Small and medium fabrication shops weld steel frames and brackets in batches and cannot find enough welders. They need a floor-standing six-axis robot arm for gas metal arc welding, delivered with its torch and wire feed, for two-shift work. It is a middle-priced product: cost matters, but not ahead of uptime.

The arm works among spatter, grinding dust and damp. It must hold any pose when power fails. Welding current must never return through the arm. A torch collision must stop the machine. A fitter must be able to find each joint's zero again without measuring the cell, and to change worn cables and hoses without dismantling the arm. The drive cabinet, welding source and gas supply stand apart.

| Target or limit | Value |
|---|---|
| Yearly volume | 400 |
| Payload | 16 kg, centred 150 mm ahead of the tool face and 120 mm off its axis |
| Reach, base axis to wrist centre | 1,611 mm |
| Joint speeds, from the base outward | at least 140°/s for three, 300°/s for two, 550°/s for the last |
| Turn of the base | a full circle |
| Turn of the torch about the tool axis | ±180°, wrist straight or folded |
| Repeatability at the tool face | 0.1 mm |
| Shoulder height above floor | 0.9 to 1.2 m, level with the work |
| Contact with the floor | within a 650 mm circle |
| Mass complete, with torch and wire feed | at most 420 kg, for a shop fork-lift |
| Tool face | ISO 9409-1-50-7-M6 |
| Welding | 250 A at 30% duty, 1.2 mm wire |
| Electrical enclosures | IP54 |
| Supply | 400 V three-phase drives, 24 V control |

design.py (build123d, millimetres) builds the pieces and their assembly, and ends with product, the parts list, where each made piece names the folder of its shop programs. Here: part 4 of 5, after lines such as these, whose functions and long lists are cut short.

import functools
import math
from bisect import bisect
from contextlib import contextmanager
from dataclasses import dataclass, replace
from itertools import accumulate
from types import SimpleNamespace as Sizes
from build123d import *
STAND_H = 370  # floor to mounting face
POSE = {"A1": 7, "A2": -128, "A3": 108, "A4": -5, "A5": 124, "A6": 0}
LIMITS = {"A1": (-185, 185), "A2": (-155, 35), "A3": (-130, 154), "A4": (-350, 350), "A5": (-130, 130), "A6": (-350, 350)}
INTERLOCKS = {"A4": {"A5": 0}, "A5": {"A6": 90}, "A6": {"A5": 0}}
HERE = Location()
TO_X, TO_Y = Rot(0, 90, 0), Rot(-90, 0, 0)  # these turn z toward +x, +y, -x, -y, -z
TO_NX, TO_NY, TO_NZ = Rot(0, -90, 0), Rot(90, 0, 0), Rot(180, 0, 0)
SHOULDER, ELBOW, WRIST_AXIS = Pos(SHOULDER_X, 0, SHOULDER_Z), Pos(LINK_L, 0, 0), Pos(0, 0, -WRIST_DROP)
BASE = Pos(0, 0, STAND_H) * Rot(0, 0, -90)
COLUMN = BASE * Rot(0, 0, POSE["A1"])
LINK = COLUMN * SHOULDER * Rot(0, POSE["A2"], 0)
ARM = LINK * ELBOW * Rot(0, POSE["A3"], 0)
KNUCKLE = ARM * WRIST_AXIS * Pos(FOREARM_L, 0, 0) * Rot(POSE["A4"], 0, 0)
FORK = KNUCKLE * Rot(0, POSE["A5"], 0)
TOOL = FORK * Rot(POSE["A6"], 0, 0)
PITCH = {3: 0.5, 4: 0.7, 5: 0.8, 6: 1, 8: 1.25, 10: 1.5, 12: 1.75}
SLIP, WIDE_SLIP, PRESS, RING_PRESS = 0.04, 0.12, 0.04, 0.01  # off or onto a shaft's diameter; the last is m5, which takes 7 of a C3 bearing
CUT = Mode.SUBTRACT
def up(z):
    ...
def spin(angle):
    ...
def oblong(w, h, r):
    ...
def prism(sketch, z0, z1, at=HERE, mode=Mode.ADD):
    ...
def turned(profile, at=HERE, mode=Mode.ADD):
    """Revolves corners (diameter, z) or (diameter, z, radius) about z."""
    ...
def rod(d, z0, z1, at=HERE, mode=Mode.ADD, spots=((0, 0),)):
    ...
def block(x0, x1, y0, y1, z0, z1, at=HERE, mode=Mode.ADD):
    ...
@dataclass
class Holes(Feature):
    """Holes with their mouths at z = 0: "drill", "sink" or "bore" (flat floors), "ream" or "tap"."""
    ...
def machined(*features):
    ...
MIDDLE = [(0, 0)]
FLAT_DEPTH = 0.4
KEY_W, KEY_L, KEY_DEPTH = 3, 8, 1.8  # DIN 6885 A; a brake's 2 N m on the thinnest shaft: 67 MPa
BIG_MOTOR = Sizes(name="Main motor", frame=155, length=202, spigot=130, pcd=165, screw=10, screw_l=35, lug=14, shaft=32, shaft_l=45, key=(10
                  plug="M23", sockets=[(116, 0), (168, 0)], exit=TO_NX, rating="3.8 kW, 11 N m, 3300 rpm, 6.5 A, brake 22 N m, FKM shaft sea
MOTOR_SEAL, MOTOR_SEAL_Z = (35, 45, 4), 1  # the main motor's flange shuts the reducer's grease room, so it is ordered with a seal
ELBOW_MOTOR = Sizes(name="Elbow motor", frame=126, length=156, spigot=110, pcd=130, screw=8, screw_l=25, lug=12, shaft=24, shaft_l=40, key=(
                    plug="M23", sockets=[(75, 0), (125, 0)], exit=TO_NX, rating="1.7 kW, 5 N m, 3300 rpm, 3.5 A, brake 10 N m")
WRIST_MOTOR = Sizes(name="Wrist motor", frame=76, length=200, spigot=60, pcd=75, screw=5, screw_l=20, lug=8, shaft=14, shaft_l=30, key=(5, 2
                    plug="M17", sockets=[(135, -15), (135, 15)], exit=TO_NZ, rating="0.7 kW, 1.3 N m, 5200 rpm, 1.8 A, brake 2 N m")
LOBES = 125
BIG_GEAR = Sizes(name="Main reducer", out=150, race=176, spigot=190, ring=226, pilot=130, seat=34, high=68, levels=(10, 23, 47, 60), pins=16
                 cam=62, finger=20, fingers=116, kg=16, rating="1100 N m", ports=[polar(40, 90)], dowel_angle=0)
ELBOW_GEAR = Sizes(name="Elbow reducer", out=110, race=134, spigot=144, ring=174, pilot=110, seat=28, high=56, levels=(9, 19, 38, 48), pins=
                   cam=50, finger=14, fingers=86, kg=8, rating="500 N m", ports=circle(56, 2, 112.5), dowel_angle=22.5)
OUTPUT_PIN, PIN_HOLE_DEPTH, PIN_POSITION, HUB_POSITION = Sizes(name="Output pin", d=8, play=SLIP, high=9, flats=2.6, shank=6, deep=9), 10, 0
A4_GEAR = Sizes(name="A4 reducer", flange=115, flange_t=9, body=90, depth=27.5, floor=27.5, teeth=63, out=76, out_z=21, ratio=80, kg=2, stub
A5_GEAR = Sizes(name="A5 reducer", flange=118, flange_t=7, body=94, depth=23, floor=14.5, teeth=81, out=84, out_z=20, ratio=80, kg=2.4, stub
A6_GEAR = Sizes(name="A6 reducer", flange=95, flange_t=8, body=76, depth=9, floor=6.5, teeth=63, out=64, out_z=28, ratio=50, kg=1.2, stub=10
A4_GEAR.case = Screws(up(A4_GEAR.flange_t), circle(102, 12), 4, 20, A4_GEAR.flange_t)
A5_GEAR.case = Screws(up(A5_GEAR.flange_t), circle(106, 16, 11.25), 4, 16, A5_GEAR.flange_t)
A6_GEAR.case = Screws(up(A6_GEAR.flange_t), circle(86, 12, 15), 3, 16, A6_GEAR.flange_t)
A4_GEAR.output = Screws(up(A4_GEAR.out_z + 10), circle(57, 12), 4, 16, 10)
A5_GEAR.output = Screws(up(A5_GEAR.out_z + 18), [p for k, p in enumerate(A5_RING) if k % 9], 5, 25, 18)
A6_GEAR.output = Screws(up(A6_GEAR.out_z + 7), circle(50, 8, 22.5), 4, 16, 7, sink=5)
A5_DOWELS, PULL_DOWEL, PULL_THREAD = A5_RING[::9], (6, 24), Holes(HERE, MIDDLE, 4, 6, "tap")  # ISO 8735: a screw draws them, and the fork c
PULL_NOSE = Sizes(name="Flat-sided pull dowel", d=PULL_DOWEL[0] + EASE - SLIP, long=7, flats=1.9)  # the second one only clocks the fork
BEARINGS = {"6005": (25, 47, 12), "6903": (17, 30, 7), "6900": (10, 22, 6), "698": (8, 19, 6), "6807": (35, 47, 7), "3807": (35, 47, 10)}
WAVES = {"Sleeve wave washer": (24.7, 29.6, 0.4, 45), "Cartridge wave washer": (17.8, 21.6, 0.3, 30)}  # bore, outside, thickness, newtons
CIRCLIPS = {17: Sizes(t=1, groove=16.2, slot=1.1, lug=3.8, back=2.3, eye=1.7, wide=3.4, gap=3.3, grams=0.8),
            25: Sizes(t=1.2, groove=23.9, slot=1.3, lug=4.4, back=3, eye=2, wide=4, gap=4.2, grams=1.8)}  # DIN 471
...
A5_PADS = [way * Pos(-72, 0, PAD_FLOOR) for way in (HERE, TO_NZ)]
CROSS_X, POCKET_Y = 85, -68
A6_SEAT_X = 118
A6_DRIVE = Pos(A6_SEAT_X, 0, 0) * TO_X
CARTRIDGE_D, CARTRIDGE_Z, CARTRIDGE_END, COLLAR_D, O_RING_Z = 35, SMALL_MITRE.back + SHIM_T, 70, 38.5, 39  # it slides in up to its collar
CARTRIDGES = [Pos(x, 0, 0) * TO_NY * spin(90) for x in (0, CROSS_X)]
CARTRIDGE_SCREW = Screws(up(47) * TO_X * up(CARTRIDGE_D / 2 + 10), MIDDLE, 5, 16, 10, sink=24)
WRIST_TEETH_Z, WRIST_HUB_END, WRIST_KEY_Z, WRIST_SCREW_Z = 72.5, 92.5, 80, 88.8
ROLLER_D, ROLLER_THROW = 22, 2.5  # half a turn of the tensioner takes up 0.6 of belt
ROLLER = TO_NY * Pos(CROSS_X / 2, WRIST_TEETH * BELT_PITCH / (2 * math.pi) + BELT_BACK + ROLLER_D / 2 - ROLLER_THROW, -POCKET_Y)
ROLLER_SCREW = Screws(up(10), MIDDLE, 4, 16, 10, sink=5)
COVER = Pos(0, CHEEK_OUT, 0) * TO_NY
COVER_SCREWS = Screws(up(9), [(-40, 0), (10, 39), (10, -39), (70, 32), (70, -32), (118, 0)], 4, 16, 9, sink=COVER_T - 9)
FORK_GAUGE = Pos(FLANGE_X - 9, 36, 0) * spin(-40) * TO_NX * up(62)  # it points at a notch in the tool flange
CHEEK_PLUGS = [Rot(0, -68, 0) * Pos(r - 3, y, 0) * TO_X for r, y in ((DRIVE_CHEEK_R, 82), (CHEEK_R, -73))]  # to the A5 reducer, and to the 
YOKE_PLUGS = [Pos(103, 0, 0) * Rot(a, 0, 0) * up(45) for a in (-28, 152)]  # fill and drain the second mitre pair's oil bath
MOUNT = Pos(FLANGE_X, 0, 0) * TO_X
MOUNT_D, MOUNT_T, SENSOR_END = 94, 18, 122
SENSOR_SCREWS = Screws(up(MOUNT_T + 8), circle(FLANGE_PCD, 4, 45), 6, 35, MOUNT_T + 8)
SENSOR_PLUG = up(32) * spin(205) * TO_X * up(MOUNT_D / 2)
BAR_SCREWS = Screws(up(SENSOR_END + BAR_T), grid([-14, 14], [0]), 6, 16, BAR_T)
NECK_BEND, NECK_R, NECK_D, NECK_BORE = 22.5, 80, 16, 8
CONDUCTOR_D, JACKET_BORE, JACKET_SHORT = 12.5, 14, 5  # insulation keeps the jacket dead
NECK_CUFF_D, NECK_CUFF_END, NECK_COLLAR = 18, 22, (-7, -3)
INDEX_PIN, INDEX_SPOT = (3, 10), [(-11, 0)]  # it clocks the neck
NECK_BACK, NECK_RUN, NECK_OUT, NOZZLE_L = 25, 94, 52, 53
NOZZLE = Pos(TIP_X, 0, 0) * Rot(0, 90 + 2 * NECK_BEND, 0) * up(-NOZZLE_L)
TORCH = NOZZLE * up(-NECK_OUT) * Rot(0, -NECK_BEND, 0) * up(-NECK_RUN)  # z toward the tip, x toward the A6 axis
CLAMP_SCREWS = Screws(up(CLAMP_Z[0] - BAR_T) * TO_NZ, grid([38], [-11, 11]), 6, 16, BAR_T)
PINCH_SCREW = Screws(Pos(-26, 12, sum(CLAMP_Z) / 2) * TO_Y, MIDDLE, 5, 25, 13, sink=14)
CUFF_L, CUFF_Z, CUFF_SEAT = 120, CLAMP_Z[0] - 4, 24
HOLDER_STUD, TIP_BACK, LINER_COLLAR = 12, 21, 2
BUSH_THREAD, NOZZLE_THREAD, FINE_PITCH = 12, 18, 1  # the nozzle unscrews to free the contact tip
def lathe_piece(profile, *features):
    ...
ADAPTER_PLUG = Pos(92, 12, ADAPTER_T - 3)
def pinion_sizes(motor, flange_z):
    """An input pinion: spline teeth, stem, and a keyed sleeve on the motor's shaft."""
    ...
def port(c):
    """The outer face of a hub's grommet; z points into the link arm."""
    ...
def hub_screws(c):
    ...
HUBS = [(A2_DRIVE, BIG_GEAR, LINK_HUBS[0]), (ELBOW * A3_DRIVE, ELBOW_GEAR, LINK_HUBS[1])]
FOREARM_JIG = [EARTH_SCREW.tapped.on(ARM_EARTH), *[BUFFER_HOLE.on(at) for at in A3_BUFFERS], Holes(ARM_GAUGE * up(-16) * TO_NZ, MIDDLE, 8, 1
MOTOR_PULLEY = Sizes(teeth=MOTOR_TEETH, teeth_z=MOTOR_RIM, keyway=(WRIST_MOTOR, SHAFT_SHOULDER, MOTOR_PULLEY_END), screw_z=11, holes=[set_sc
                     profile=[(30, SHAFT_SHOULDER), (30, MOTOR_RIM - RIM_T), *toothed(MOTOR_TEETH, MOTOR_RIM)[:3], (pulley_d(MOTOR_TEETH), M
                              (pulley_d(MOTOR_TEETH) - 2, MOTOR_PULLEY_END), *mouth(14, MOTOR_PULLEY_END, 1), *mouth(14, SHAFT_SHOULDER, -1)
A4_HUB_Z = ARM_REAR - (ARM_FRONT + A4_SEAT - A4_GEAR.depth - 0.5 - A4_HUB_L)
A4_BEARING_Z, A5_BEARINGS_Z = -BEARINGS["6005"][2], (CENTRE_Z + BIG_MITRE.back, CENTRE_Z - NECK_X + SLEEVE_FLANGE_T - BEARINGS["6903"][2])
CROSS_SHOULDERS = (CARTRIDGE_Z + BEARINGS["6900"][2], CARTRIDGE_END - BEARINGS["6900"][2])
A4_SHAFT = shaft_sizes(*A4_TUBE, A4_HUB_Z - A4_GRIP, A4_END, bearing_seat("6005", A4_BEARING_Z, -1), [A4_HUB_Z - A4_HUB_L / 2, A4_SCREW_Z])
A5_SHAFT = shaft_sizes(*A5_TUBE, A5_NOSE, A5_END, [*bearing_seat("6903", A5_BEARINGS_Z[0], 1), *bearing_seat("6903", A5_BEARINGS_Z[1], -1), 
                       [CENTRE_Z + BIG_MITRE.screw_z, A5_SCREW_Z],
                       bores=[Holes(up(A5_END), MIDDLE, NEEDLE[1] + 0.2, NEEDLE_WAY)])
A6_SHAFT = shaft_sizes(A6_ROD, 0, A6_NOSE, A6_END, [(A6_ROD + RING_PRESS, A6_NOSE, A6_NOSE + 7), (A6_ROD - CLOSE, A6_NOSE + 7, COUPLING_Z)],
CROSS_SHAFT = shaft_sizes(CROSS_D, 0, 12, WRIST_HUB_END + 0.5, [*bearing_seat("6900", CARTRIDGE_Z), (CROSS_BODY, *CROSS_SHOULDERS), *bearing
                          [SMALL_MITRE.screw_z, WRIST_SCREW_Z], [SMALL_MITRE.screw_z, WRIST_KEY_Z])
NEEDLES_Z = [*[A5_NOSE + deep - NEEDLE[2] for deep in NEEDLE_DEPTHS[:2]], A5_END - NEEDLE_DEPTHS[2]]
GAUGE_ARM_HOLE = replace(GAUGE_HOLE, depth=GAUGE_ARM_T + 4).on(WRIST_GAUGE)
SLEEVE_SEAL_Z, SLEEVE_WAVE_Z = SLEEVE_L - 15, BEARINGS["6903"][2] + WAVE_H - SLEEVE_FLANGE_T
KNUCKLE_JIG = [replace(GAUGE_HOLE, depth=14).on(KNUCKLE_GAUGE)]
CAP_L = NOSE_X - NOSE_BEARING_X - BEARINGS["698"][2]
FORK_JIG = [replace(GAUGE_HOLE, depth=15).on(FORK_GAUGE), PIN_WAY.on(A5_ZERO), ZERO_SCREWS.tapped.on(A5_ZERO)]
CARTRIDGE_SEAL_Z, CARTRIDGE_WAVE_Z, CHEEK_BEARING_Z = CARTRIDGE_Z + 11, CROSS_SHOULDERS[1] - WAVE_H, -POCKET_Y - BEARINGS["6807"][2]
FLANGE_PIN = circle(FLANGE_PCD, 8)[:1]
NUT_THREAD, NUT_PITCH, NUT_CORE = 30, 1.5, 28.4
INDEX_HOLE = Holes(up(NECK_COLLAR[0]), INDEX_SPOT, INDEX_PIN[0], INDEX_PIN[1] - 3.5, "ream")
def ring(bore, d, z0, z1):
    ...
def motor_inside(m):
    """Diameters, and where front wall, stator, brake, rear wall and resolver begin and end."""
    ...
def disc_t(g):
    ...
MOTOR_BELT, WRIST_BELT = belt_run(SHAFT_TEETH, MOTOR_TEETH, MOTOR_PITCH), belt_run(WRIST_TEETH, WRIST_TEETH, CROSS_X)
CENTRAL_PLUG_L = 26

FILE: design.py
def make_sensor_body():
    with BuildPart() as body:
        turned([(0, MOUNT_T - 3), (32 - SLIP, MOUNT_T - 3), (32 - SLIP, MOUNT_T), (MOUNT_D, MOUNT_T), (MOUNT_D, 44), (86, 44), (86, 88), (70, 88), (70, MOUNT_T + 8), (0, MOUNT_T + 8)])
        rod(12, -3, 16, SENSOR_PLUG)
        rod(14, -8, 22, SENSOR_PLUG * up(16) * TO_NX)
        machined(*SENSOR_SCREWS.through)
    return body.part


def make_sensor_bellows():
    folds = [corner for z in range(44, 88, 11) for corner in ((99, z), (99, z + 2), (110, z + 3.5, 1.5), (110, z + 7.5, 1.5), (99, z + 9))]
    return lathe_piece([(86, 44), *folds, (99, 88), (86, 88)])


def make_sensor_ring():
    return ring(70, 100, 88, 103)


def make_sensor_head():
    with BuildPart() as head:
        turned([(0, 92), (70, 92), (70, 103), (100, 103), (100, 110, 1), (66, SENSOR_END), (0, SENSOR_END)])
        rod(11, 90, SENSOR_END, mode=CUT, spots=SENSOR_SCREWS.spots)
        rod(6, SENSOR_END - 13, SENSOR_END, mode=CUT, spots=BAR_SCREWS.spots)
    return head.part


NECK_TANGENT = NECK_R * math.tan(math.radians(NECK_BEND / 2))
NECK_END = TORCH.inverse() * NOZZLE
NECK_THREAD = Holes(NECK_END, MIDDLE, 10, 14.5, "tap")


def along_neck(d, bore, start, beyond=0):
    """A tube from z = start, round the neck's bend, to its front end or beyond."""
    with BuildPart() as tube:
        with BuildLine(Plane.XZ) as path:
            run = Line((0, start), (0, NECK_RUN - NECK_TANGENT))
            bend = JernArc(run @ 1, run % 1, NECK_R, -NECK_BEND)
            PolarLine(bend @ 1, NECK_OUT - NECK_TANGENT + beyond, 90 - NECK_BEND)
        with BuildSketch(Plane.XY.offset(start)):
            Circle(d / 2)
            Circle(bore / 2, mode=CUT)
        sweep(path=path.wire())
    return tube.part


def make_torch_neck():
    return along_neck(NECK_D, JACKET_BORE, NECK_CUFF_END, -JACKET_SHORT)


def make_neck_insulation():
    with BuildPart() as layer:
        add(along_neck(JACKET_BORE, CONDUCTOR_D, NECK_COLLAR[1]))
        add(ring(JACKET_BORE - 1, NECK_CUFF_D, NECK_COLLAR[1], NECK_CUFF_END))
        add(ring(JACKET_BORE - 1, NECK_D, -JACKET_SHORT, 0).moved(NECK_END))
    return layer.part


def make_neck_conductor():
    z0, z1 = NECK_COLLAR
    with BuildPart() as tube:
        add(along_neck(CONDUCTOR_D, NECK_BORE, z1))
        turned([(NECK_BORE, -NECK_BACK), (NECK_D - 1, -NECK_BACK), (NECK_D, 0.5 - NECK_BACK), (NECK_D, z0), (27, z0), (27, z1), (NECK_BORE, z1)])
        prism(oblong(8, INDEX_PIN[0] + 0.02, 2), z0, z1, Pos(*INDEX_SPOT[0]) * Pos(-2, 0), CUT)
        machined(NECK_THREAD)
    return tube.part


def make_neck_liner():
    """It reaches back to the nipple, where the hose's liner plugs into it."""
    tail = CUFF_Z - 30
    with BuildPart() as liner:
        turned([(4.6, tail), (NECK_BORE - 0.1, tail), (NECK_BORE - 0.1, tail + 7), (3, tail + 10), (1.6, tail + 10), (3, tail + 5), (4.6, tail + 5)])
        block(-NECK_BORE, NECK_BORE, -2.8, 2.8, tail, 0, mode=Mode.INTERSECT)  # the gas passes beside socket and collar
        prism(oblong(NECK_D - 0.2, 4.4, 2.2), -NECK_BACK - LINER_COLLAR, -NECK_BACK)
        rod(2, -NECK_BACK - LINER_COLLAR, -NECK_BACK, mode=CUT)
        add(along_neck(3, 1.6, tail + 10, TIP_BACK))  # it leaves the gas a ring of 12 mm2 in the tip holder
    return liner.part


def make_nozzle_bush():
    return lathe_piece([(16.5, 3), (NOZZLE_THREAD, 3.75), (NOZZLE_THREAD, 11.25), (16.5, 12), (16.5, 15), (BUSH_THREAD, 15), (BUSH_THREAD, 3)])


def make_contact_tip():
    return lathe_piece([(1.4, TIP_BACK), (6, TIP_BACK), (6, 28), (8, 28), (8, 44), (4, 51), (1.4, 51)])


# ---------------------------------------------------------------- what goes where, in the order of assembly
ORANGE, BLACK = "#e2621b paint", "#141418 paint"
PIECES, PLACES, BODIES, JOINS, ORDER = {}, {}, {"base": []}, [], [[]]


def made(material, finish, *names):
    for name in names:
        PIECES[name] = {"folder": name.lower().replace(" ", "_"), "material": material, "finish": finish}


def bought(name, sold_as, material, finish, grams, *threads, **more):
    PIECES[name] = {"bought": sold_as, "material": material, "finish": finish, "grams": round(grams, 1), **({"threads": list(threads)} if threads else {}), **more}


def point(frame, x=0, y=0, z=0):
    return [round(v, 3) for v in (frame * Pos(x, y, z)).position]


def axis(frame):
    return [round(v, 7) for v in frame.z_axis.direction]


def thread(d, z0, z1, male=False, at=HERE, pitch=None):
    return {"male": male, "d": d, "pitch": pitch or PITCH[d], "from": point(at, z=z0), "to": point(at, z=z1)}


def threads_of(*tapped):
    return [thread(holes.d, 0, -holes.depth, at=holes.at * Pos(x, y)) for holes in tapped for x, y in holes.spots]


def copy(piece, body, place):
    PLACES.setdefault(piece, []).append(place)
    BODIES.setdefault(body, []).append(name := f"{piece}-{len(PLACES[piece])}")
    return name


def step(names, way, travel):
    """The copies come in against the z of the frame way."""
    ORDER[-1].append({"put": names, "from": axis(way), "travel": travel} if ORDER[-1] else {"put": names})
    return names


def put(piece, body, place, travel=60, turn=HERE):
    return step([copy(piece, body, place)], place * turn, travel)[0]


@contextmanager
def group(name, way, travel):
    ORDER.append([])
    yield
    steps = ORDER.pop()
    ORDER[-1].append({"group": name, "steps": steps})
    step(["@" + name], way, travel)


def screw_in(body, frame, s, deep=0):
    piece, seat = f"{s.kind} M{s.d}x{s.length}", frame * s.at
    if s.washers:
        PIECES[f"Washer M{s.d}"] = {"bought": f"ISO7089 M{s.d}"}
        step([copy(f"Washer M{s.d}", body, seat * Pos(x, y)) for x, y in s.spots], seat, 10)
    PIECES[piece] = {"bought": f"{'ISO4762' if s.kind == 'Screw' else 'ISO7380'} M{s.d}x{s.length}", **({"finish": "zinc steel"} if s.kind != "Screw" or s is BIG_MOTOR.screws else {})}
    return step([copy(piece, body, seat * Pos(x, y, s.lift)) for x, y in s.spots], seat, s.length + s.sink + deep + 2)


def from_the_side(names, frame, s):
    """The last step's screws are brought in radially, then turned in with an angled key."""
    ORDER[-1][-1:] = [{"put": [name], "path": [point(Rot(*frame.orientation), z=s.length + 2), point(Rot(*frame.orientation), x, y)]} for name, (x, y) in zip(names, s.spots)]


def lock(body, frame, z, r, d, length):
    """A set screw along the frame's y, with its tip at radius r."""
    piece = f"Set screw M{d}x{length}"
    PIECES[piece] = {"bought": f"ISO4026 M{d}x{length}"}
    put(piece, body, frame * up(z) * TO_Y * up(r + length), length + 4)


def join(kind, piece, *others):
    JOINS.extend([piece, other, kind] for other in others)


def fit_key(body, frame, seat):
    put("Key", body, frame * seat.at, 6)


def fit_bearing(size, shaft, shaft_body, housing_body, place, turn=HERE, travel=30):
    """It is pressed on by its inner ring; the outer ring slides into its seat."""
    bore, d, wide = BEARINGS[size]
    sold_as = f"double-row angular contact ball bearing {size}" if size == "3807" else f"ball bearing {size} C3"
    for part, share in (("inner", 0.3), ("outer", 0.7)):
        bought(f"Bearing {size} {part}", f"{sold_as}, {bore} x {d} x {wide}, sealed", "bearing steel", "bright steel", share * (d * d - bore * bore) * wide / 240)
    inner, _ = step([copy(f"Bearing {size} inner", shaft_body, place), copy(f"Bearing {size} outer", housing_body, place)], place * turn, travel)
    join("press", inner, shaft)


def fit_circlip(d, shaft, body, place, travel):
    """It lies on z = 0 of place, and is spread to pass along the shaft from below."""
    join("snap", put(f"Circlip {d}", body, place, travel, TO_NZ), shaft)


def fit_dowels(body, piece, frame, spots, d, length):
    PIECES[f"Dowel {d}x{length}"] = {"bought": f"ISO2338 {d}x{length}"}
    join("press", piece, *step([copy(f"Dowel {d}x{length}", body, frame * Pos(x, y)) for x, y in spots], frame, length + 10))


def fit_output_pin(body, piece, drive, g):
    """It is pressed in on the bench, so that no force passes the reducer's bearings; a gauge sets its lands square to the radius."""
    join("press", piece, put(OUTPUT_PIN.name, body, drive * g.pin_seat.at, 20))


def fit_buffers(b, body, frame, places):
    for at in places:
        step([copy(piece, body, frame * at) for piece in (b.name + " stud", b.name)], frame * at, b.stud + 2)


def fit_gauge(g, body, place):
    for piece in (g.name, g.name + " cap"):
        put(piece, body, place, 12)


def fit_zero_plate(body, place, piece="Zero plate", screws=ZERO_SCREWS):
    put(piece, body, place, 15)
    screw_in(body, place, screws)


def fit_plugs(body, frame, places):
    for at in places:
        put("Oil plug", body, frame * at, 15)


def fit_socket(piece, body, place, wall, travel=20):
    name = put(piece, body, place)
    put(piece + " nut", body, place * up(-wall), travel, TO_NZ)
    return name


def fit_holder(body, place, piece="Conduit holder", screws=HOLDER_SCREWS):
    name = put(piece, body, place, 15)
    screw_in(body, place, screws)
    return {"by": name, "at": point(place, z=CLIP_H if piece == "Bundle clip" else HOLDER_H), "along": axis(place * TO_X)}


def fit_cover(c, clamp):
    place = LINK * c.at * up(c.seat)
    put(c.name, "link arm", place, 90)
    screw_in("link arm", place, hub_screws(c))
    return fit_holder("link arm", place * c.clamp, clamp, c.clamp_screws)


def fit_grommet(c):
    name = put(c.grommet, "link arm", LINK * port(c), 25, TO_NZ)
    join("press", name, "Link arm-1")
    return {"by": name, "at": point(LINK * port(c), z=GROMMET_L / 2), "along": axis(LINK * port(c)), "after": name}


def fit_earth(body, place):
    put("Earth lock washer", body, place, 15)
    return Sizes(screw=screw_in(body, place, EARTH_SCREW)[0], place=place)


def motor_unit(name, m, body, rotor, place, shaft):
    parts = [copy(f"{m.name} {part}", body, place) for part in ("case", "stator", "brake", "resolver")]
    parts += [copy(f"{m.name} bearing", body, place * up(z)) for z in (2, motor_inside(m).z[4])]
    if m is BIG_MOTOR:
        parts.append(copy(f"{m.name} seal", body, place * up(MOTOR_SEAL_Z) * TO_NZ))
    MOTORS[name] = Sizes(kind=m, case=parts[0], place=place)
    return step([*parts, copy(f"{m.name} rotor", rotor, shaft)], place, 60)


def reducer_unit(name, g, case_body, cage_body, drive, angle, turn, travel):
    """angle: of the cage, seen from the case."""
    shaft, wide = drive * spin(-LOBES * angle), g.levels[1] - g.levels[0]
    cams = [shaft * spin(a) * Pos(g.throw, 0, z) * spin((LOBES + 1) * angle) for a, z in ((0, g.levels[1] + 0.5), (180, g.levels[2] - 0.5 - disc_t(g)))]
    unit = Sizes(shaft=shaft, cams=cams, body=case_body, case=copy(f"{g.name} case", case_body, drive), cage=copy(f"{g.name} cage", cage_body, drive * spin(angle)),
                 eccentric=copy(f"{g.name} eccentric", f"{name} rotor", shaft), discs=[copy(f"{g.name} disc", f"{name} disc {k + 1}", at) for k, at in enumerate(cams)])
    races = [copy(f"{g.name} {part} race", body, drive * at) for part, body in (("inner", cage_body), ("outer", case_body)) for at in (up(g.levels[0]), up(g.levels[2] + wide) * TO_NZ)]
    step([unit.case, unit.cage, unit.eccentric, *unit.discs, *races, copy(f"{g.name} seal", case_body, drive * up(3))], drive * turn, travel)
    if name != "A1":  # these plugs are reached through the link arm's hubs
        fit_plugs(cage_body, drive * spin(angle), [Pos(x, y) * TO_NZ for x, y in g.ports])
    return unit


def main_motor(name, unit, m, pinion, place, flange_z):
    """It slides in on two guide studs in its screw holes, with its brake released so that the spline finds its teeth."""
    with group(f"{name} motor", place, 260):
        unit.motor = motor_unit(name, m, unit.body, f"{name} rotor", place, unit.shaft * up(flange_z))
        put(pinion, f"{name} rotor", unit.shaft, turn=TO_NZ)
        lock(f"{name} rotor", unit.shaft, pinion_sizes(m, flange_z).screw_z, m.shaft / 2, 6, 8)
    screw_in(unit.body, place, m.screws)


def fit_adapter(drive, travel):
    place = drive * up(BIG_GEAR.high)
    put("Motor adapter", "column", place, travel)
    fit_plugs("column", place, [ADAPTER_PLUG])
    screw_in("column", drive, BIG_GEAR.case)


def meshed(frame, mate, gear):
    """The frame, turned about its z until its mitre gear has a tooth in a gap of the mate's."""
    angles = [math.degrees(math.atan2(v.Y, v.X)) for v in ((a.inverse() * b).z_axis.direction for a, b in ((frame, mate), (mate, frame)))]
    return frame * spin((sum(angles) - 180 / gear.teeth) % (360 / gear.teeth))


def fit_mitre(gear, body, place, travel=70, turn=TO_NZ):
    name = put(gear.name, body, place, travel, turn)
    lock(body, place, gear.screw_z, gear.bore / 2 - FLAT_DEPTH, gear.screw, gear.screw + 1)
    return name


def fit_cross_shaft(body, housing, seat, place):
    """The cartridge is built on the bench, slides in, and is held by one screw."""
    with group(body, place, 100):
        join("press", put("Bearing cartridge", housing, seat), put("Cartridge seal", housing, seat * up(CARTRIDGE_SEAL_Z) * TO_NZ, 20))
        if housing == "knuckle":
            fit_bearing("6807", "Bearing cartridge-1", housing, "fork", seat * up(CHEEK_BEARING_Z))
        with group(f"{body} with bearing", place * TO_NZ, 90):
            shaft = put("Cross shaft", body, place)
            fit_bearing("6900", shaft, body, housing, place * up(CARTRIDGE_Z), TO_NZ)
        put("Cartridge wave washer", housing, seat * up(CARTRIDGE_WAVE_Z), 35)
        fit_bearing("6900", shaft, body, housing, place * up(CROSS_SHOULDERS[1]))  # up to its shoulder, with the shaft's other end on the anvil
        put("Shim", body, place * up(SMALL_MITRE.back), 20, TO_NZ)
        fit_key(body, place, CROSS_SHAFT.keys[0])
        gear = fit_mitre(SMALL_MITRE, body, place)
        put("O-ring", housing, seat * up(O_RING_Z), 40, TO_NZ)
    screw_in(housing, seat, CARTRIDGE_SCREW)
    fit_key(body, place, CROSS_SHAFT.keys[1])
    return gear


def wave_unit(g, housing, output, shaft):
    return step([copy(f"{g.name} {part}", body, place) for part, (body, place) in zip(("housing", "output", "input"), (housing, output, shaft))], housing[1], 80)


def lay_belt(piece, body, place):
    ORDER[-1].append({"put": [name := copy(piece, body, place * up(PULLEY_FACE / 2))], "in_place": "wound"})  # an endless belt, flexed over its pulley
    return name


made("mild steel S235", "#16223a paint", "Pedestal tube", "Pedestal gusset")
made("mild steel S235", "#232328 paint", "Floor plate", "Pedestal top")
made("mild steel S235", BLACK, "Nut strip", "Feeder bracket")
made("steel DC01", BLACK, "Left guard", "Right guard")
made("ductile iron", ORANGE, "Base frame")
made("aluminium A356", ORANGE, "Column", "Motor adapter", "Link arm", "Forearm", "Belt housing", "Knuckle", "Wrist fork", "Side cover")
made("aluminium A356", BLACK, "Connector box", "Motor box", "Resolver box")
made("aluminium 5052-H32", BLACK, "Side lid", "Supply panel")
made("aluminium 5052-H32", "#85878c paint", "Box lid")
made("aluminium 5052-H32", ORANGE, "Belt hatch", "Gauge arm")
made("aluminium 5052-H32", "aluminium", "Torch bracket")
made("aluminium 6061-T6", ORANGE, "Stop bracket", "Wrist housing", "Output drum", "Bearing cap")
made("aluminium 6061-T6", "aluminium", "Motor pulley", "A4 pulley", "A5 pulley", "Knuckle pulley", "Fork pulley", "Bearing sleeve", "Sensor adapter", "Torch clamp")
made("alloy steel 42CrMo4", "blackened steel", "Main pinion", "Elbow pinion", "Tool flange", "Stop slide")
made("steel C45", "bright steel", "A4 shaft", "A5 shaft", "Cross shaft", "A6 coupling", "Bearing cartridge", "Pinion spacer")
made("hardened shaft steel", "bright steel", "A6 shaft")
made("free-cutting steel 11SMnPb30", "zinc steel", "Gauge cartridge", "Gauge cartridge cap", "Wrist gauge", "Wrist gauge cap")
made("brass C360", "brass", "Torch body", "Neck nut", "Tip holder")
made("copper", "copper", "Gas nozzle")
made("phenolic laminate", "#a8964a plastic", "Insulating sleeve")
made("phenolic laminate", "#8e9094 plastic", "Nut cover")
made("acetal (POM)", "#2a69ad plastic", "Hose cuff")
made("foam", "black rubber", "Box gasket", "Side gasket")
made("rubber EPDM", "black rubber", "Joint gasket")
made("FR4", "green", "Resolver board")
made("phenolic laminate", "#6b4a2b plastic", "Insulating plate")
made("stainless steel 304", "bright steel", "Zero plate", "Zero arm")
made("aluminium 5052-H32", ORANGE, "Shoulder cover", "Elbow cover")
made("PA12", "black plastic", "Conduit collar")
for name, planned in {
    **{g.name: [thread(8, -2, -GAUGE_STUD, True), thread(g.thread, g.collar + 2, g.top, True, pitch=FINE_PITCH)] for g in (BIG_GAUGE, SMALL_GAUGE)},
    **{g.name + " cap": [thread(g.thread, g.collar, g.floor - 1.5, pitch=FINE_PITCH)] for g in (BIG_GAUGE, SMALL_GAUGE)},
    "Tip holder": [thread(10, -2, -HOLDER_STUD, True), thread(BUSH_THREAD, 5, 15, True, pitch=FINE_PITCH)], "Gas nozzle": [thread(NOZZLE_THREAD, 3, 13, pitch=FINE_PITCH)],
    "Torch body": [thread(NUT_THREAD, -19, -7, True, pitch=NUT_PITCH)], "Neck nut": [thread(NUT_THREAD, -21, -7, pitch=NUT_PITCH)],
    "Column": threads_of(*map(GAUGE_HOLE.on, COLUMN_GAUGES)), "Forearm": threads_of(FOREARM_JIG[-1]), "Gauge arm": threads_of(GAUGE_ARM_HOLE),
    "Knuckle": threads_of(*KNUCKLE_JIG), "Wrist fork": threads_of(FORK_JIG[0]),
}.items():
    PIECES[name]["threads"] = planned

for m in (BIG_MOTOR, ELBOW_MOTOR, WRIST_MOTOR):
    for part, material, finish, share in (("case", "aluminium", "#1c1d24 paint", 0.24), ("stator", "electrical steel", "copper", 0.37), ("brake", "steel", "blackened steel", 0.12),
                                          ("resolver", "steel", "zinc steel", 0.03), ("bearing", "bearing steel", "bright steel", 0.01), ("rotor", "steel", "bright steel", 0.22)):
        bought(f"{m.name} {part}", f"AC servo motor, frame {m.frame}, 400 V, {m.rating}, resolver, thermistor as thermal protector", material, finish, 1000 * m.kg * share)
bought("Main motor seal", PIECES["Main motor case"]["bought"], "rubber", "black rubber", 4)
for g in (BIG_GEAR, ELBOW_GEAR):
    sold_as = f"cycloidal reducer, {LOBES} to 1, {g.rating}, with main bearings"
    for part, share in (("case", 0.46), ("cage", 0.29), ("eccentric", 0.035), ("disc", 0.07), ("inner race", 0.018), ("outer race", 0.019)):
        bought(f"{g.name} {part}", sold_as, "bearing steel", ORANGE if part == "case" else "bright steel", 1000 * g.kg * share, *(threads_of(g.output.tapped, Holes(up(8), g.ports, 6, 8)) if part == "cage" else []))
    bought(f"{g.name} seal", sold_as, "rubber", "black rubber", 5 * g.kg)
for g in (A4_GEAR, A5_GEAR, A6_GEAR):
    sold_as = f"strain wave reducer, {g.rating}, sealed, with crossed roller bearing"
    bought(f"{g.name} housing", sold_as, "alloy steel", ORANGE, 600 * g.kg)
    bought(f"{g.name} output", sold_as, "bearing steel", "bright steel", 280 * g.kg, *threads_of(g.output.tapped))
    bought(f"{g.name} input", sold_as, "alloy steel", "bright steel", 120 * g.kg)
PIECES["A4 reducer input"]["threads"] = [thread(5, 21, 12.5, at=up(-A4_GEAR.depth - 0.5 - A4_HUB_L / 2) * TO_NY)]
PIECES["A5 reducer input"]["threads"] = threads_of(WHEEL_SCREW.tapped.on(up(-A5_SEAT_Y)))

for g, grams in ((BIG_MITRE, 95), (SMALL_MITRE, 32), (ROD_MITRE, 35)):
    bought(g.name, f"mitre bevel gear, module {MITRE_M}, {g.teeth} teeth, bore {g.bore} with keyway, hardened and lapped", "alloy steel", "blackened steel", grams,
           thread(g.screw, g.hub / 2, g.bore / 2, at=up(g.screw_z) * TO_Y))
for name, (shaft, d, wide) in SEALS.items():
    bought(name, f"radial shaft seal {shaft} x {d} x {wide}, FKM", "rubber", "black rubber", (d * d - shaft * shaft) * wide / 700)
bought("Needle bearing", "drawn cup needle bearing HK0812-2RS, 8 x 12 x 12, sealed on both sides and greased for life", "bearing steel", "bright steel", 3.3)
for d, c in CIRCLIPS.items():
    bought(f"Circlip {d}", f"shaft circlip DIN 471 {d} x {c.t}, groove {c.groove} x {c.slot}", "spring steel", "blackened spring steel", c.grams)
bought("Pull dowel", "pull dowel ISO 8735, 6 m6 x 24, with M4 thread and air flat", "steel", "bright steel", 4.5, *threads_of(PULL_THREAD))
bought(PULL_NOSE.name, f"pull dowel 6 m6 x 24 with a flat-sided nose {PULL_NOSE.d:g} x {PULL_NOSE.long}, M4 thread and air flat", "steel", "bright steel", 3.9, *threads_of(PULL_THREAD))
for name, head, grams in (("Round foot pin", "round", 27), ("Flat-sided foot pin", "flat-sided", 23)):
    bought(name, f"hardened locating pin, {head} head {FOOT_PIN.d} g6 on a shank {FOOT_PIN.shank} n6", "steel", "blackened steel", grams)
bought(OUTPUT_PIN.name, f"hardened locating pin, flat-sided head {OUTPUT_PIN.d - OUTPUT_PIN.play:g} on a shank {OUTPUT_PIN.shank} r6", "steel", "blackened steel", 4)
bought("Insulating bush", "flanged insulating bush for M8, glass-epoxy, 18 x 2 on 11 x 7", "glass-epoxy laminate", "#a8964a plastic", 1.2)
bought("Key", f"parallel key DIN6885 A {KEY_W} x {KEY_W} x {KEY_L}, steel C45", "steel", "bright steel", 0.5)
bought("Shim", "shim ring 10 x 16 x 0.5, steel, DIN 988", "steel", "bright steel", 0.5)
bought("Wheel washer", "large washer DIN 440 R, 6.6 x 22 x 2", "steel", "zinc steel", 5.4)
for name, (bore, d, t, newtons) in WAVES.items():
    bought(name, f"wave spring washer for a bearing seat of {round(d)}, {d} x {bore} x {t}, {newtons} N", "spring steel", "bright steel", (d * d - bore * bore) * t / 160, flexible=True)
for name, b in (("Motor belt", MOTOR_BELT), ("Wrist belt", WRIST_BELT)):
    bought(name, f"chloroprene (CR, neoprene) timing belt HTD 5M, {BELT_W} wide, endless, {b.teeth * BELT_PITCH} long", "rubber", "black rubber", b.teeth / 5, flexible=True)
for name, sold_as, material, finish in (
        ("Current socket", "insulated welding current panel socket 35-50, 400 A", "brass", "black plastic"), ("Gas coupling", "bulkhead gas coupling, 6 mm hose", "brass", "nickel"),
        ("Control socket", "M17 panel socket, 8 pins, with coded insert", "brass", "nickel"), ("Data socket", "M23 panel socket, 12 pins, with coded insert", "brass", "nickel"),
        ("Breather", "membrane breather plug M16, IP67", "PA6", "black plastic"), ("Wire coupling", "insulating bulkhead coupling for welding wire conduit", "PA6", "black plastic")):
    d, weight = FITTINGS[name], 1 if material == "brass" else 0.15
    bought(name, sold_as, material, finish, 3 * d * weight, thread(d, 0, -13 if name == "Breather" else -16, True, pitch=1))
    bought(name + " nut", sold_as, material, "nickel" if material == "brass" else finish, d / 3 * weight, thread(d, 0, -3, pitch=1))
for part, material, finish, grams, tapped in (("body", "aluminium", BLACK, 620, []), ("bellows", "rubber", "black rubber", 70, []), ("ring", "aluminium", "#3c5578 paint", 110, []),
                                              ("head", "aluminium", "aluminium", 300, threads_of(BAR_SCREWS.tapped))):
    bought(f"Sensor {part}", "torch collision sensor, self-resetting, opening contact 24 V, NBR bellows", material, finish, grams, *tapped)
for b, steel, grams in ((BUFFER, 15, 15), (A1_BUFFER, 40, 110)):
    sold_as = f"polyurethane stop buffer {b.d} x {b.high}, 92 Shore A, M{b.thread}"
    bought(b.name + " stud", sold_as, "steel", "zinc steel", steel, thread(b.thread, 0, -b.stud, True))
    bought(b.name, sold_as, "polyurethane rubber", "black rubber", grams)
bought("A5 pad", f"polyurethane stop pad {PAD_L} x {PAD_W} x {PAD_T}, 92 Shore A", "polyurethane rubber", "black rubber", 9)
for part in ("bush", "roller"):
    bought(f"Tensioner {part}", "belt tension roller 22 x 10, sealed bearing on an eccentric bush", "bearing steel", "bright steel", 16)
bought("Oil plug", "screw plug M6 with sealing collar", "steel", ORANGE, 3, thread(6, 0, -6, True))
bought("Drain plug", "hexagon socket screw plug M8, precoated with sealant", "steel", "zinc steel", 3, thread(8, 0, -8, True))
bought("Standoff", "male-female hexagon standoff M3 x 30 + 5", "brass", "brass", 6, thread(3, -30, -35, True), thread(3, 0, -7))
bought("Conduit holder", "hinged conduit clamp for corrugated conduit 32", "PA6", "black plastic", 45)
for c in HUB_COVERS:
    bought(c.grommet, f"split sealing grommet, {c.port} x {c.bore} x {GROMMET_L}, EPDM", "rubber", "black rubber", (c.port ** 2 - c.bore ** 2) * GROMMET_L / 1100)
bought("Loop holder", "hinged hose clamp, 34 to 37 mm", "PA6", "black plastic", 35)
bought("Bundle clip", "hinged cable clamp, 28 to 32 mm", "PA6", "black plastic", 25)
bought("Motor socket", "heavy-duty bulkhead socket, size 24B, IP65, with six crimp modules of 6 poles, 16 A, 500 V", "aluminium", "aluminium", 380)
bought("Cable entry", "split EMC cable entry frame with 16 grommets and gasket, IP65", "PA6", "black plastic", 140)
bought("Wire feeder", "four-roll robot wire feeder, 42 V, with gas valve and central connector", "steel", "#2b2d33 paint", 6500, thread(33, -4, 8, True, HOSE_SOCKET, 2))
bought("Central plug", "European central plug with union nut", "brass", "black plastic", 190, thread(33, -4, 8, pitch=2))
bought("Contact tip", "contact tip M6 for 1.2 mm wire", "copper", "copper", 9, thread(6, 28, TIP_BACK, True))
bought("Neck liner", "spiral neck liner for 1.2 mm wire, with collar and socket", "brass", "brass", 12, flexible=True)
bought("Nozzle bush", "ceramic nozzle insulator, M12 x 1 in M18 x 1", "ceramic", "white plastic", 6, thread(BUSH_THREAD, 3, 15, pitch=FINE_PITCH), thread(NOZZLE_THREAD, 3, 12, True, pitch=FINE_PITCH))
for name, material, finish, grams, tapped in (("Torch neck", "brass", "brass", 48, []), ("Neck insulation", "glass-silicone laminate", "black plastic", 12, []),
                                              ("Neck conductor", "copper", "copper", 135, threads_of(NECK_THREAD))):
    bought(name, "insulated swan neck for a robot torch, 22 degrees, 250 A, gas cooled, with index slot", material, finish, grams, *tapped)
PIECES |= {name: {"bought": f"ORING {bore}x{cord}"} for name, (bore, cord) in O_RINGS.items()}
PIECES |= {"Front bolt": {"bought": "ISO4017 M20x140"}, "Rear bolt": {"bought": "ISO4017 M20x110"}, "Foot nut": {"bought": "ISO4032 M20"}, "Foot washer": {"bought": "ISO7089 M20"}}
bought("Earth lock washer", "serrated lock washer DIN 6798 A 6.4, which bites through the paint", "spring steel", "zinc steel", 0.7)
HOLDS, MOTORS = {}, {}


# A1
put("Column", "column", COLUMN)
HOLDS["under"] = fit_holder("column", COLUMN * UNDER_HOLDER, "Loop holder")
A1 = reducer_unit("A1", BIG_GEAR, "column", "base", COLUMN * A1_DRIVE, -POSE["A1"], HERE, 520)
fit_adapter(COLUMN * A1_DRIVE, 460)
with group("foot", BASE * TO_NZ, 120):
    fit_output_pin("base", put("Base frame", "base", BASE), BASE * A1_DRIVE, BIG_GEAR)
    put("Drain plug", "base", BASE * DRAIN * up(-3), 15)
    HOLDS["foot"] = fit_holder("base", BASE * BASE_HOLDER, "Loop holder")
screw_in("base", BASE * A1_DRIVE, BIG_GEAR.output)
main_motor("A1", A1, BIG_MOTOR, "Main pinion", COLUMN * A1_DRIVE * up(BIG_MOTOR_Z) * spin(90), BIG_MOTOR_Z)
put("Stop slide", "stop slide", BASE * STOP)
with group("stop", BASE * STOP, 80):
    put("Stop bracket", "base", BASE * STOP)
    fit_buffers(A1_BUFFER, "base", BASE * STOP, STOP_BUFFERS)
screw_in("base", BASE * STOP, STOP_SCREWS)

# A2
A2 = reducer_unit("A2", BIG_GEAR, "column", "link arm", COLUMN * SHOULDER * A2_DRIVE, POSE["A2"], HERE, 150)
fit_adapter(COLUMN * SHOULDER * A2_DRIVE, 80)
main_motor("A2", A2, BIG_MOTOR, "Main pinion", COLUMN * SHOULDER * A2_DRIVE * up(BIG_MOTOR_Z), BIG_MOTOR_Z)
fit_buffers(BUFFER, "column", COLUMN, A2_BUFFERS)
for at in COLUMN_GAUGES:
    fit_gauge(BIG_GAUGE, "column", COLUMN * at)
HOLDS["disc"] = fit_holder("column", COLUMN * DISC_HOLDER)
with group("link arm", LINK * TO_NY, 100):
    put("Link arm", "link arm", LINK)
    for at, g, _ in HUBS:
        fit_output_pin("link arm", "Link arm-1", LINK * at, g)
    fit_zero_plate("link arm", LINK * A2_ZERO, "Zero arm", ZERO_ARM_SCREWS)
    fit_zero_plate("link arm", LINK * A3_ZERO)
screw_in("link arm", LINK * A2_DRIVE, BIG_GEAR.output)
fit_cover(SHOULDER_COVER, "Conduit collar")

# How the wrist's shafts stand, so that all teeth mesh
SHAFTS = ARM * CASE
CROSS_1, CROSS_2 = [FORK * Pos(x, 0, 0) * TO_NY * spin(a) for x, a in zip((0, CROSS_X), WRIST_BELT.angles)]
A6_PINION = meshed(SHAFTS * up(CENTRE_Z), CROSS_1, SMALL_MITRE)
A6_TURN = A6_PINION * up(-CENTRE_Z)
A4_TURN = SHAFTS * spin(180 + MOTOR_BELT.angles[0])
A5_TURN = min((SHAFTS * spin(MOTOR_BELT.angles[0] + 360 * k / SHAFT_TEETH) for k in range(SHAFT_TEETH)), key=lambda at: at.x_axis.angle_between(A6_TURN.x_axis))
A5_WHEEL = meshed(KNUCKLE * TO_Y, A5_TURN, BIG_MITRE)
A6_WHEEL = meshed(FORK * Pos(CROSS_X, 0, 0) * TO_X, CROSS_2, SMALL_MITRE)
A4_DRIVE = ARM * WRIST * up(A4_SEAT)
A4_OUTPUT = A4_DRIVE * spin(POSE["A4"])
WRIST_DRIVES = {}

with group("forearm", ARM * TO_Y, 120):
    put("Forearm", "forearm", ARM)
    with group("wrist", ARM * TO_X, 620):
        put("Wrist housing", "forearm", ARM * WRIST)
        fit_plugs("forearm", ARM * WRIST, [WRIST_PLUG])
        with group("outer shaft", A4_DRIVE, 620):
            fit_circlip(A4_TUBE[0], put("A4 shaft", "A4 shaft", A4_TURN), "A4 shaft", A4_TURN * up(A4_BEARING_Z) * TO_NZ, 45)
            fit_key("A4 shaft", A4_TURN, A4_SHAFT.keys[0])
            A4 = wave_unit(A4_GEAR, ("forearm", A4_DRIVE), ("knuckle", A4_OUTPUT), ("A4 shaft", A4_TURN * up(ARM_REAR - ARM_FRONT - A4_SEAT) * TO_NZ))
            lock("A4 shaft", A4_TURN, A4_HUB_Z - A4_HUB_L / 2, A4_TUBE[0] / 2 - FLAT_DEPTH, 5, 6)
        screw_in("forearm", A4_DRIVE, A4_GEAR.case)
    screw_in("forearm", ARM * WRIST, WRIST_SCREWS)
    fit_bearing("6005", "A4 shaft-1", "A4 shaft", "forearm", SHAFTS * up(A4_BEARING_Z), travel=45)  # a rod through the empty tube draws it on, so that the reducer takes no force
    put("Output drum", "knuckle", A4_OUTPUT * up(A4_GEAR.out_z))
    screw_in("knuckle", A4_OUTPUT, A4_GEAR.output)
    put("Gauge arm", "forearm", ARM * WRIST * GAUGE_ARM)
    screw_in("forearm", ARM * WRIST * GAUGE_ARM, GAUGE_ARM_SCREWS)
    fit_gauge(SMALL_GAUGE, "forearm", ARM * WRIST * GAUGE_ARM * WRIST_GAUGE)
    with group("knuckle", ARM * TO_X, 720):
        put("Knuckle", "knuckle", KNUCKLE)
        with group("inner shafts", SHAFTS, 220):
            join("press", put("Bearing sleeve", "knuckle", KNUCKLE * NECK), put("Sleeve seal", "knuckle", KNUCKLE * NECK * up(SLEEVE_SEAL_Z), 20))
            put("Sleeve O-ring", "knuckle", KNUCKLE * NECK * up(sum(SLEEVE_GROOVE_Z) / 2), 100)
            put("Sleeve wave washer", "knuckle", KNUCKLE * NECK * up(SLEEVE_WAVE_Z) * TO_NZ, 15)
            with group("middle shaft", SHAFTS, 140):  # a fitting cap covers its key seat and groove while it passes the seal
                put("A5 shaft", "A5 shaft", A5_TURN)
                join("press", "A5 shaft-1", *[put("Needle bearing", "A5 shaft", A5_TURN * up(z), deep + 5, turn) for z, deep, turn in zip(NEEDLES_Z, NEEDLE_DEPTHS, (TO_NZ, TO_NZ, HERE))],
                     put("Tube seal", "A5 shaft", A5_TURN * up(NEEDLES_Z[1] - 3) * TO_NZ, 20))
                fit_circlip(A5_TUBE[0], "A5 shaft-1", "A5 shaft", A5_TURN * up(A5_BEARINGS_Z[1]) * TO_NZ, 660)
                fit_bearing("6903", "A5 shaft-1", "A5 shaft", "knuckle", SHAFTS * up(A5_BEARINGS_Z[1]), travel=660)
            fit_circlip(A5_TUBE[0], "A5 shaft-1", "A5 shaft", A5_TURN * up(A5_BEARINGS_Z[0] + BEARINGS["6903"][2]), 25)
            fit_bearing("6903", "A5 shaft-1", "A5 shaft", "knuckle", SHAFTS * up(A5_BEARINGS_Z[0]), TO_NZ)
            fit_key("A5 shaft", A5_TURN, A5_SHAFT.keys[0])
            A5_MESH = [fit_mitre(BIG_MITRE, "A5 shaft", A5_TURN * up(CENTRE_Z))]
            with group("inner shaft", ARM * TO_X, 820):
                put("A6 shaft", "A6 shaft", A6_TURN)
                fit_key("A6 shaft", A6_TURN, A6_SHAFT.keys[0])
                A6_MESH = [fit_mitre(ROD_MITRE, "A6 shaft", A6_PINION, 810, HERE)]
                put("Pinion spacer", "A6 shaft", A6_PINION * up(-NOSE_BEARING_X), turn=TO_NZ)
        screw_in("knuckle", KNUCKLE * NECK, SLEEVE_SCREWS)
        fit_bearing("698", "A6 shaft-1", "A6 shaft", "knuckle", KNUCKLE * TO_X * up(NOSE_BEARING_X))
        join("press", "Knuckle-1", put("Bearing cap", "knuckle", KNUCKLE * TO_X * up(NOSE_X - CAP_L)))
    from_the_side(screw_in("knuckle", KNUCKLE * NECK, NECK_SCREWS), KNUCKLE * NECK, NECK_SCREWS)
    with group("A5 reducer", KNUCKLE * A5_DRIVE, 70):
        A5 = wave_unit(A5_GEAR, ("knuckle", KNUCKLE * A5_DRIVE), ("fork", FORK * A5_DRIVE), ("A5 input", A5_WHEEL * up(A5_SEAT_Y)))
        A5_MESH.append(put(BIG_MITRE.name, "A5 input", A5_WHEEL, 70, TO_NZ))
        put("Wheel washer", "A5 input", A5_WHEEL * up(RECESS_Z) * TO_NZ)
        screw_in("A5 input", A5_WHEEL, WHEEL_SCREW)
    screw_in("knuckle", KNUCKLE * A5_DRIVE, A5_GEAR.case)
    fit_gauge(SMALL_GAUGE, "knuckle", KNUCKLE * KNUCKLE_GAUGE)
    fit_plugs("knuckle", KNUCKLE, KNUCKLE_PLUGS)
    join("glue", "Knuckle-1", *[put("A5 pad", "knuckle", KNUCKLE * at, 15) for at in A5_PADS])
    put("Wrist fork", "fork", FORK, 140, Rot(0, -POSE["A5"] + 75, 0) * TO_X)
    join("press", "Wrist fork-1", *[put(name, "fork", FORK * A5_DRIVE * A5_GEAR.output.at * Pos(x, y) * spin(math.degrees(math.atan2(y, x))), 35)
                                    for name, (x, y) in zip(("Pull dowel", PULL_NOSE.name), A5_DOWELS)])
    screw_in("fork", FORK * A5_DRIVE, A5_GEAR.output)
    A6_MESH.append(fit_cross_shaft("first cross shaft", "knuckle", KNUCKLE * CARTRIDGES[0], CROSS_1))
    gear = fit_cross_shaft("second cross shaft", "fork", FORK * CARTRIDGES[1], CROSS_2)
    put("Knuckle pulley", "first cross shaft", CROSS_1)
    lock("first cross shaft", CROSS_1, WRIST_SCREW_Z, CROSS_D / 2 - FLAT_DEPTH, 4, 5)
    lay_belt("Wrist belt", "fork", FORK * TO_NY * up(WRIST_TEETH_Z))
    put("Fork pulley", "second cross shaft", CROSS_2)
    lock("second cross shaft", CROSS_2, WRIST_SCREW_Z, CROSS_D / 2 - FLAT_DEPTH, 4, 5)
    step([copy("Tensioner bush", "fork", FORK * ROLLER), copy("Tensioner roller", "tensioner", FORK * ROLLER * Pos(0, ROLLER_THROW))], FORK * ROLLER, 30)
    screw_in("fork", FORK * ROLLER, ROLLER_SCREW)
    put("Side cover", "fork", FORK * COVER)
    screw_in("fork", FORK * COVER, COVER_SCREWS)
    with group("A6 reducer", FORK * A6_DRIVE, 30):
        A6 = wave_unit(A6_GEAR, ("fork", FORK * A6_DRIVE), ("tool", TOOL * A6_DRIVE), ("A6 input", A6_WHEEL * up(A6_SEAT_X - CROSS_X)))
        NOSE_MESH = [gear, fit_mitre(SMALL_MITRE, "A6 input", A6_WHEEL)]
    screw_in("fork", FORK * A6_DRIVE, A6_GEAR.case)
    fit_gauge(SMALL_GAUGE, "fork", FORK * FORK_GAUGE)
    fit_zero_plate("fork", FORK * A5_ZERO)
    fit_plugs("fork", FORK, CHEEK_PLUGS + YOKE_PLUGS)
    with group("flange", TOOL * A6_DRIVE, 15):  # its dowel is pressed in on the bench
        fit_dowels("tool", put("Tool flange", "tool", TOOL * A6_DRIVE * up(A6_GEAR.out_z)), TOOL * MOUNT * up(-6), FLANGE_PIN, 6, 12)
    screw_in("tool", TOOL * A6_DRIVE, A6_GEAR.output)

    # Belts and motors behind the elbow
    fit_key("A4 shaft", A4_TURN, A4_SHAFT.keys[1])
    put("A4 pulley", "A4 shaft", A4_TURN)
    lock("A4 shaft", A4_TURN, A4_SCREW_Z, A4_TUBE[0] / 2 - FLAT_DEPTH, 5, 6)
    fit_key("A5 shaft", A5_TURN, A5_SHAFT.keys[1])
    fit_key("A6 shaft", A6_TURN, A6_SHAFT.keys[1])
    with group("A5 pulley with bearing", SHAFTS, 60):
        fit_bearing("3807", put("A5 pulley", "A5 shaft", A5_TURN), "A5 shaft", "forearm", SHAFTS * up(A5_BEARING_Z))
    lock("A5 shaft", A5_TURN, A5_SCREW_Z, A5_TUBE[0] / 2 - FLAT_DEPTH, 5, 6)
    put("A6 coupling", "A6 shaft", A6_TURN)
    lock("A6 shaft", A6_TURN, A6_SCREW_Z, A6_ROD / 2 - FLAT_DEPTH, 4, 5)
    BELTS = {"A4": lay_belt("Motor belt", "forearm", SHAFTS * up(A4_TEETH_Z) * spin(180)), "A5": lay_belt("Motor belt", "forearm", SHAFTS * up(A5_TEETH_Z))}
    fit_dowels("forearm", "Forearm-1", SHAFTS * up(-6), CASE_DOWELS, 6, 12)
    put("Belt housing", "forearm", SHAFTS, 100)
    for screws in CASE_SCREWS:
        screw_in("forearm", SHAFTS, screws)
    for name, turn in (("A4", 180), ("A5", 0)):
        place = SHAFTS * WRIST_MOTORS[name]
        shaft = place * spin(turn + MOTOR_BELT.angles[1])
        with group(f"{name} motor", place, 60):
            WRIST_DRIVES[name] = motor_unit(name, WRIST_MOTOR, "forearm", f"{name} rotor", place, shaft)
            put("Motor pulley", f"{name} rotor", shaft * TO_NZ)
            lock(f"{name} rotor", shaft * TO_NZ, MOTOR_PULLEY.screw_z, WRIST_MOTOR.shaft / 2, 5, 6)
        screw_in("forearm", place, WRIST_MOTOR.screws)
    WRIST_DRIVES["A6"] = motor_unit("A6", WRIST_MOTOR, "forearm", "A6 shaft", SHAFTS * WRIST_MOTORS["A6"], A6_TURN * up(CASE_HIGH))
    screw_in("forearm", SHAFTS * WRIST_MOTORS["A6"], WRIST_MOTOR.screws)
    for at in BELT_WINDOWS:
        put("Belt hatch", "forearm", SHAFTS * at, 15)
        screw_in("forearm", SHAFTS * at, HATCH_SCREWS)

    # A3
    A3 = reducer_unit("A3", ELBOW_GEAR, "forearm", "link arm", ARM * A3_DRIVE, -POSE["A3"], TO_NZ, 90)
    screw_in("forearm", ARM * A3_DRIVE, ELBOW_GEAR.case)
    join("press", A3.case, put("Elbow input seal", "forearm", ARM * A3_DRIVE * up(ELBOW_GEAR.high + 3) * TO_NZ, 120, TO_NZ))
    main_motor("A3", A3, ELBOW_MOTOR, "Elbow pinion", ARM * ELBOW_MOTOR_AT, ELBOW_MOTOR_Z)
    fit_buffers(BUFFER, "forearm", ARM, A3_BUFFERS)
    fit_gauge(BIG_GAUGE, "forearm", ARM * ARM_GAUGE)
    HOLDS["arm"] = fit_holder("forearm", ARM * ARM_HOLDER, "Bundle clip")
screw_in("link arm", LINK * ELBOW * A3_DRIVE, ELBOW_GEAR.output)
HOLDS["elbow"] = fit_cover(ELBOW_COVER, "Bundle clip")

# Feeder
put("Insulating plate", "forearm", ARM * up(ARM_TOP))
with group("deck", ARM, 60):
    put("Feeder bracket", "forearm", ARM)
    HOLDS["deck"] = fit_holder("forearm", ARM * BUNDLE_CLIP, "Bundle clip", CLIP_SCREWS)
    fit_socket("Wire coupling", "forearm", ARM * WIRE_EYE, DECK_T)
step([copy("Insulating bush", "forearm", ARM * Pos(x, y, DECK_Z + DECK_T)) for x, y in DECK_SCREWS.spots], ARM, 15)
screw_in("forearm", ARM, DECK_SCREWS)
put("Wire feeder", "forearm", ARM)
screw_in("forearm", ARM, LIP_SCREWS)
screw_in("forearm", ARM, FEEDER_SCREWS)
FEEDER_CUFF, TORCH_CUFF = ARM * HOSE_SOCKET * up(CENTRAL_PLUG_L) * spin(90), TOOL * TORCH * up(CUFF_Z) * TO_NZ
join("press", put("Central plug", "forearm", ARM * HOSE_SOCKET, 20), put("Hose cuff", "forearm", FEEDER_CUFF))

# Collision sensor and torch
put("Sensor adapter", "tool", TOOL * MOUNT)
step([copy(f"Sensor {part}", "tool", TOOL * MOUNT) for part in ("body", "bellows", "ring", "head")], TOOL * MOUNT, 30)
screw_in("tool", TOOL * MOUNT, SENSOR_SCREWS, SENSOR_END)
with group("torch holder", TOOL * MOUNT, 30):
    put("Torch bracket", "tool", TOOL * MOUNT * up(SENSOR_END))
    put("Torch clamp", "tool", TOOL * TORCH)
    screw_in("tool", TOOL * TORCH, CLAMP_SCREWS)
screw_in("tool", TOOL * MOUNT, BAR_SCREWS)
with group("torch body", TOOL * TORCH * TO_NZ, 70):
    join("press", put("Torch body", "tool", TOOL * TORCH), put("Insulating sleeve", "tool", TOOL * TORCH, 80, TO_NZ), put("Hose cuff", "tool", TORCH_CUFF))
    fit_dowels("tool", "Torch body-1", TOOL * TORCH * INDEX_HOLE.at * up(-INDEX_HOLE.depth), INDEX_SPOT, *INDEX_PIN)
screw_in("tool", TOOL * TORCH, PINCH_SCREW)
join("clamp", "Torch clamp-1", "Insulating sleeve-1")
with group("torch neck", TOOL * TORCH, 40):
    step([copy(name, "tool", TOOL * TORCH) for name in ("Torch neck", "Neck insulation", "Neck conductor")], TOOL * TORCH, 0)
    ORDER[-1] += [{"put": [copy(name, "tool", TOOL * TORCH)], "along": "Neck conductor-1"} for name in ("Neck nut", "Nut cover")]
    join("press", "Neck nut-1", "Nut cover-1")
    put("Tip holder", "tool", TOOL * NOZZLE)
    ORDER[-1].append({"put": [copy("Neck liner", "tool", TOOL * TORCH)], "in_place": "threaded"})
    for name in ("Contact tip", "Nozzle bush", "Gas nozzle"):
        put(name, "tool", TOOL * NOZZLE)

# Connector box
put("Connector box", "base", BASE * BOX)
screw_in("base", BASE * BOX, BOX_SCREWS)
EARTHS = {name: fit_earth(body, place) for name, body, place in (
    ("column earth", "column", COLUMN * COLUMN_EARTH), ("link earth", "link arm", LINK * LINK_EARTH), ("arm earth", "forearm", ARM * ARM_EARTH),
    ("frame", "base", BASE * BOX * BOX_EARTHS[0]), ("star", "base", BASE * BOX * BOX_EARTHS[1]))}

# The harness is laid and drawn through the link arm; the grommets, the cable entry and the guard close over it
HOLDS["shoulder port"], HOLDS["elbow port"] = map(fit_grommet, HUB_COVERS)
put("Cable entry", "base", BASE * BOX * ENTRY)
ENTRY_SHUT = screw_in("base", BASE * BOX * ENTRY, ENTRY_SCREWS)[-1]
with group("right guard", BASE * TO_NY, 200):
    join("weld", put("Right guard", "base", BASE), put("Nut strip", "base", BASE, 20, TO_NX))
screw_in("base", BASE, GUARD_SCREWS[-1])
put("Left guard", "base", BASE, 200, spin(-4) * TO_Y)
screw_in("base", BASE, GUARD_SCREWS[1])
screw_in("base", BASE, SEAM_SCREWS)

# Side boxes, board and lids
LEFT_BOX, RIGHT_BOX = BASE * SIDE_BOX[1], BASE * SIDE_BOX[-1]

for name, at in (("Motor box", LEFT_BOX), ("Resolver box", RIGHT_BOX)):
    put("Joint gasket", "base", at * up(-JOINT_GAP))
    put(name, "base", at)
    screw_in("base", at, SIDE_SCREWS)
put("Motor socket", "base", LEFT_BOX * MOTOR_SOCKET)
screw_in("base", LEFT_BOX * MOTOR_SOCKET, SOCKET_SCREWS)
for name, at in (("Data socket", DATA_SOCKET), ("Breather", BOX_BREATHER)):
    fit_socket(name, "base", RIGHT_BOX * at, SIDE_WALL + 0.4, 9)
step([copy("Standoff", "base", RIGHT_BOX * BOARD * Pos(x, y)) for x, y in BOARD_SCREWS.spots], RIGHT_BOX, 60)
put("Resolver board", "base", RIGHT_BOX * BOARD)
screw_in("base", RIGHT_BOX * BOARD, BOARD_SCREWS)
PANEL = {name: BASE * BOX * Pos(x, PANEL_Y, LID_Z + LID_T) for name, x in PANEL_SOCKETS.items()}
put("Box gasket", "base", BASE * BOX * up(BOX_DEEP))
with group("supply panel", BASE * BOX, 40):  # wired on its service loops before it is screwed down
    put("Supply panel", "base", BASE * BOX * up(LID_Z))
    for name, at in PANEL.items():
        fit_socket(name, "base", at, LID_T)
PLUGGED_AFTER = screw_in("base", BASE * BOX, PANEL_SCREWS)[-1]
with group("box lid", BASE * BOX, 40):
    put("Box lid", "base", BASE * BOX * up(LID_Z))
    fit_socket("Breather", "base", BASE * BOX * Pos(*LID_BREATHER, LID_Z + LID_T), LID_T)
screw_in("base", BASE * BOX, LID_SCREWS)
for at in (LEFT_BOX, RIGHT_BOX):
    put("Side gasket", "base", at * up(SIDE_DEEP))
    put("Side lid", "base", at * up(SIDE_DEEP + GASKET_GAP))
    screw_in("base", at, SIDE_LID_SCREWS)

# The finished robot is bolted to its pedestal, which is MAG welded
with group("pedestal", BASE * TO_NZ, 100):
    put("Floor plate", "base", BASE * up(-STAND_H))
    put("Pedestal tube", "base", BASE * up(PLATE_T - STAND_H))
    put("Pedestal top", "base", BASE * up(-PLATE_T))
    join("weld", "Pedestal tube-1", "Floor plate-1", "Pedestal top-1")
    for at in GUSSETS:
        join("weld", put("Pedestal gusset", "base", BASE * at, 200, TO_X), "Pedestal tube-1", "Pedestal top-1")
    join("press", "Pedestal top-1", *[put(name, "base", BASE * Pos(x, y) * spin(150), 20) for name, (x, y) in zip(("Round foot pin", "Flat-sided foot pin"), FOOT_PINS)])
for k, (x, y) in enumerate(FOOT_BOLTS):
    above, below = BASE * Pos(x, y, BOLT_SEAT_Z), BASE * Pos(x, y, -PLATE_T) * TO_NZ
    head, nut = (below, above * up(3)) if k else (above * up(3), below)
    put("Foot washer", "base", above, 20)
    put("Rear bolt" if k else "Front bolt", "base", head, 145)
    put("Foot nut", "base", nut, 110)


# ---------------------------------------------------------------- motion
def hinge(name, on, frame, moves=None):
    limits = {"range": [limit - POSE[name] for limit in LIMITS[name]]} if name in LIMITS else {}
    if name in INTERLOCKS:
        limits["after"] = {other: angle - POSE[other] for other, angle in INTERLOCKS[name].items()}
    return {"name": name, "type": "hinge", "on": on, "moves": moves or name, "at": point(frame), "axis": axis(frame), **limits}


def couple(follows, drive, between, **how):
    return {"follows": follows, "drive": drive, "between": between, **how}


JOINTS = [
    hinge("A1", "base", COLUMN * A1_DRIVE, "column"), hinge("A2", "column", LINK * A2_DRIVE, "link arm"), hinge("A3", "link arm", ARM * A3_DRIVE, "forearm"),
    hinge("A4", "forearm", A4_DRIVE, "knuckle"), hinge("A5", "knuckle", KNUCKLE * A5_DRIVE, "fork"), hinge("A6", "fork", FORK * A6_DRIVE, "tool"),
    hinge("A4 shaft", "forearm", SHAFTS), hinge("A4 rotor", "forearm", SHAFTS * WRIST_MOTORS["A4"]),
    hinge("A5 input", "knuckle", KNUCKLE * A5_DRIVE), hinge("A5 shaft", "knuckle", KNUCKLE * TO_NX * up(BIG_MITRE.back)), hinge("A5 rotor", "forearm", SHAFTS * WRIST_MOTORS["A5"]),
    hinge("A6 input", "fork", FORK * A6_DRIVE), hinge("second cross shaft", "fork", CROSS_2 * up(CARTRIDGE_Z)),
    hinge("first cross shaft", "knuckle", CROSS_1 * up(CARTRIDGE_Z)), hinge("A6 shaft", "knuckle", A6_PINION * up(-NOSE_BEARING_X)),
    hinge("tensioner", "fork", FORK * ROLLER * Pos(0, ROLLER_THROW, 10)),  # an idler on the belt's back; it has no couple
    {"name": "stop slide", "type": "slide", "on": "base", "moves": "stop slide", "at": point(BASE * STOP, 0, sum(SLIDE_Y) / 2, -SLIDE_T / 2), "axis": axis(BASE * STOP * TO_X),
     "range": [-STOP_TRAVEL, STOP_TRAVEL], "holds_by": "load"},  # it lies where the column's lug left it
]
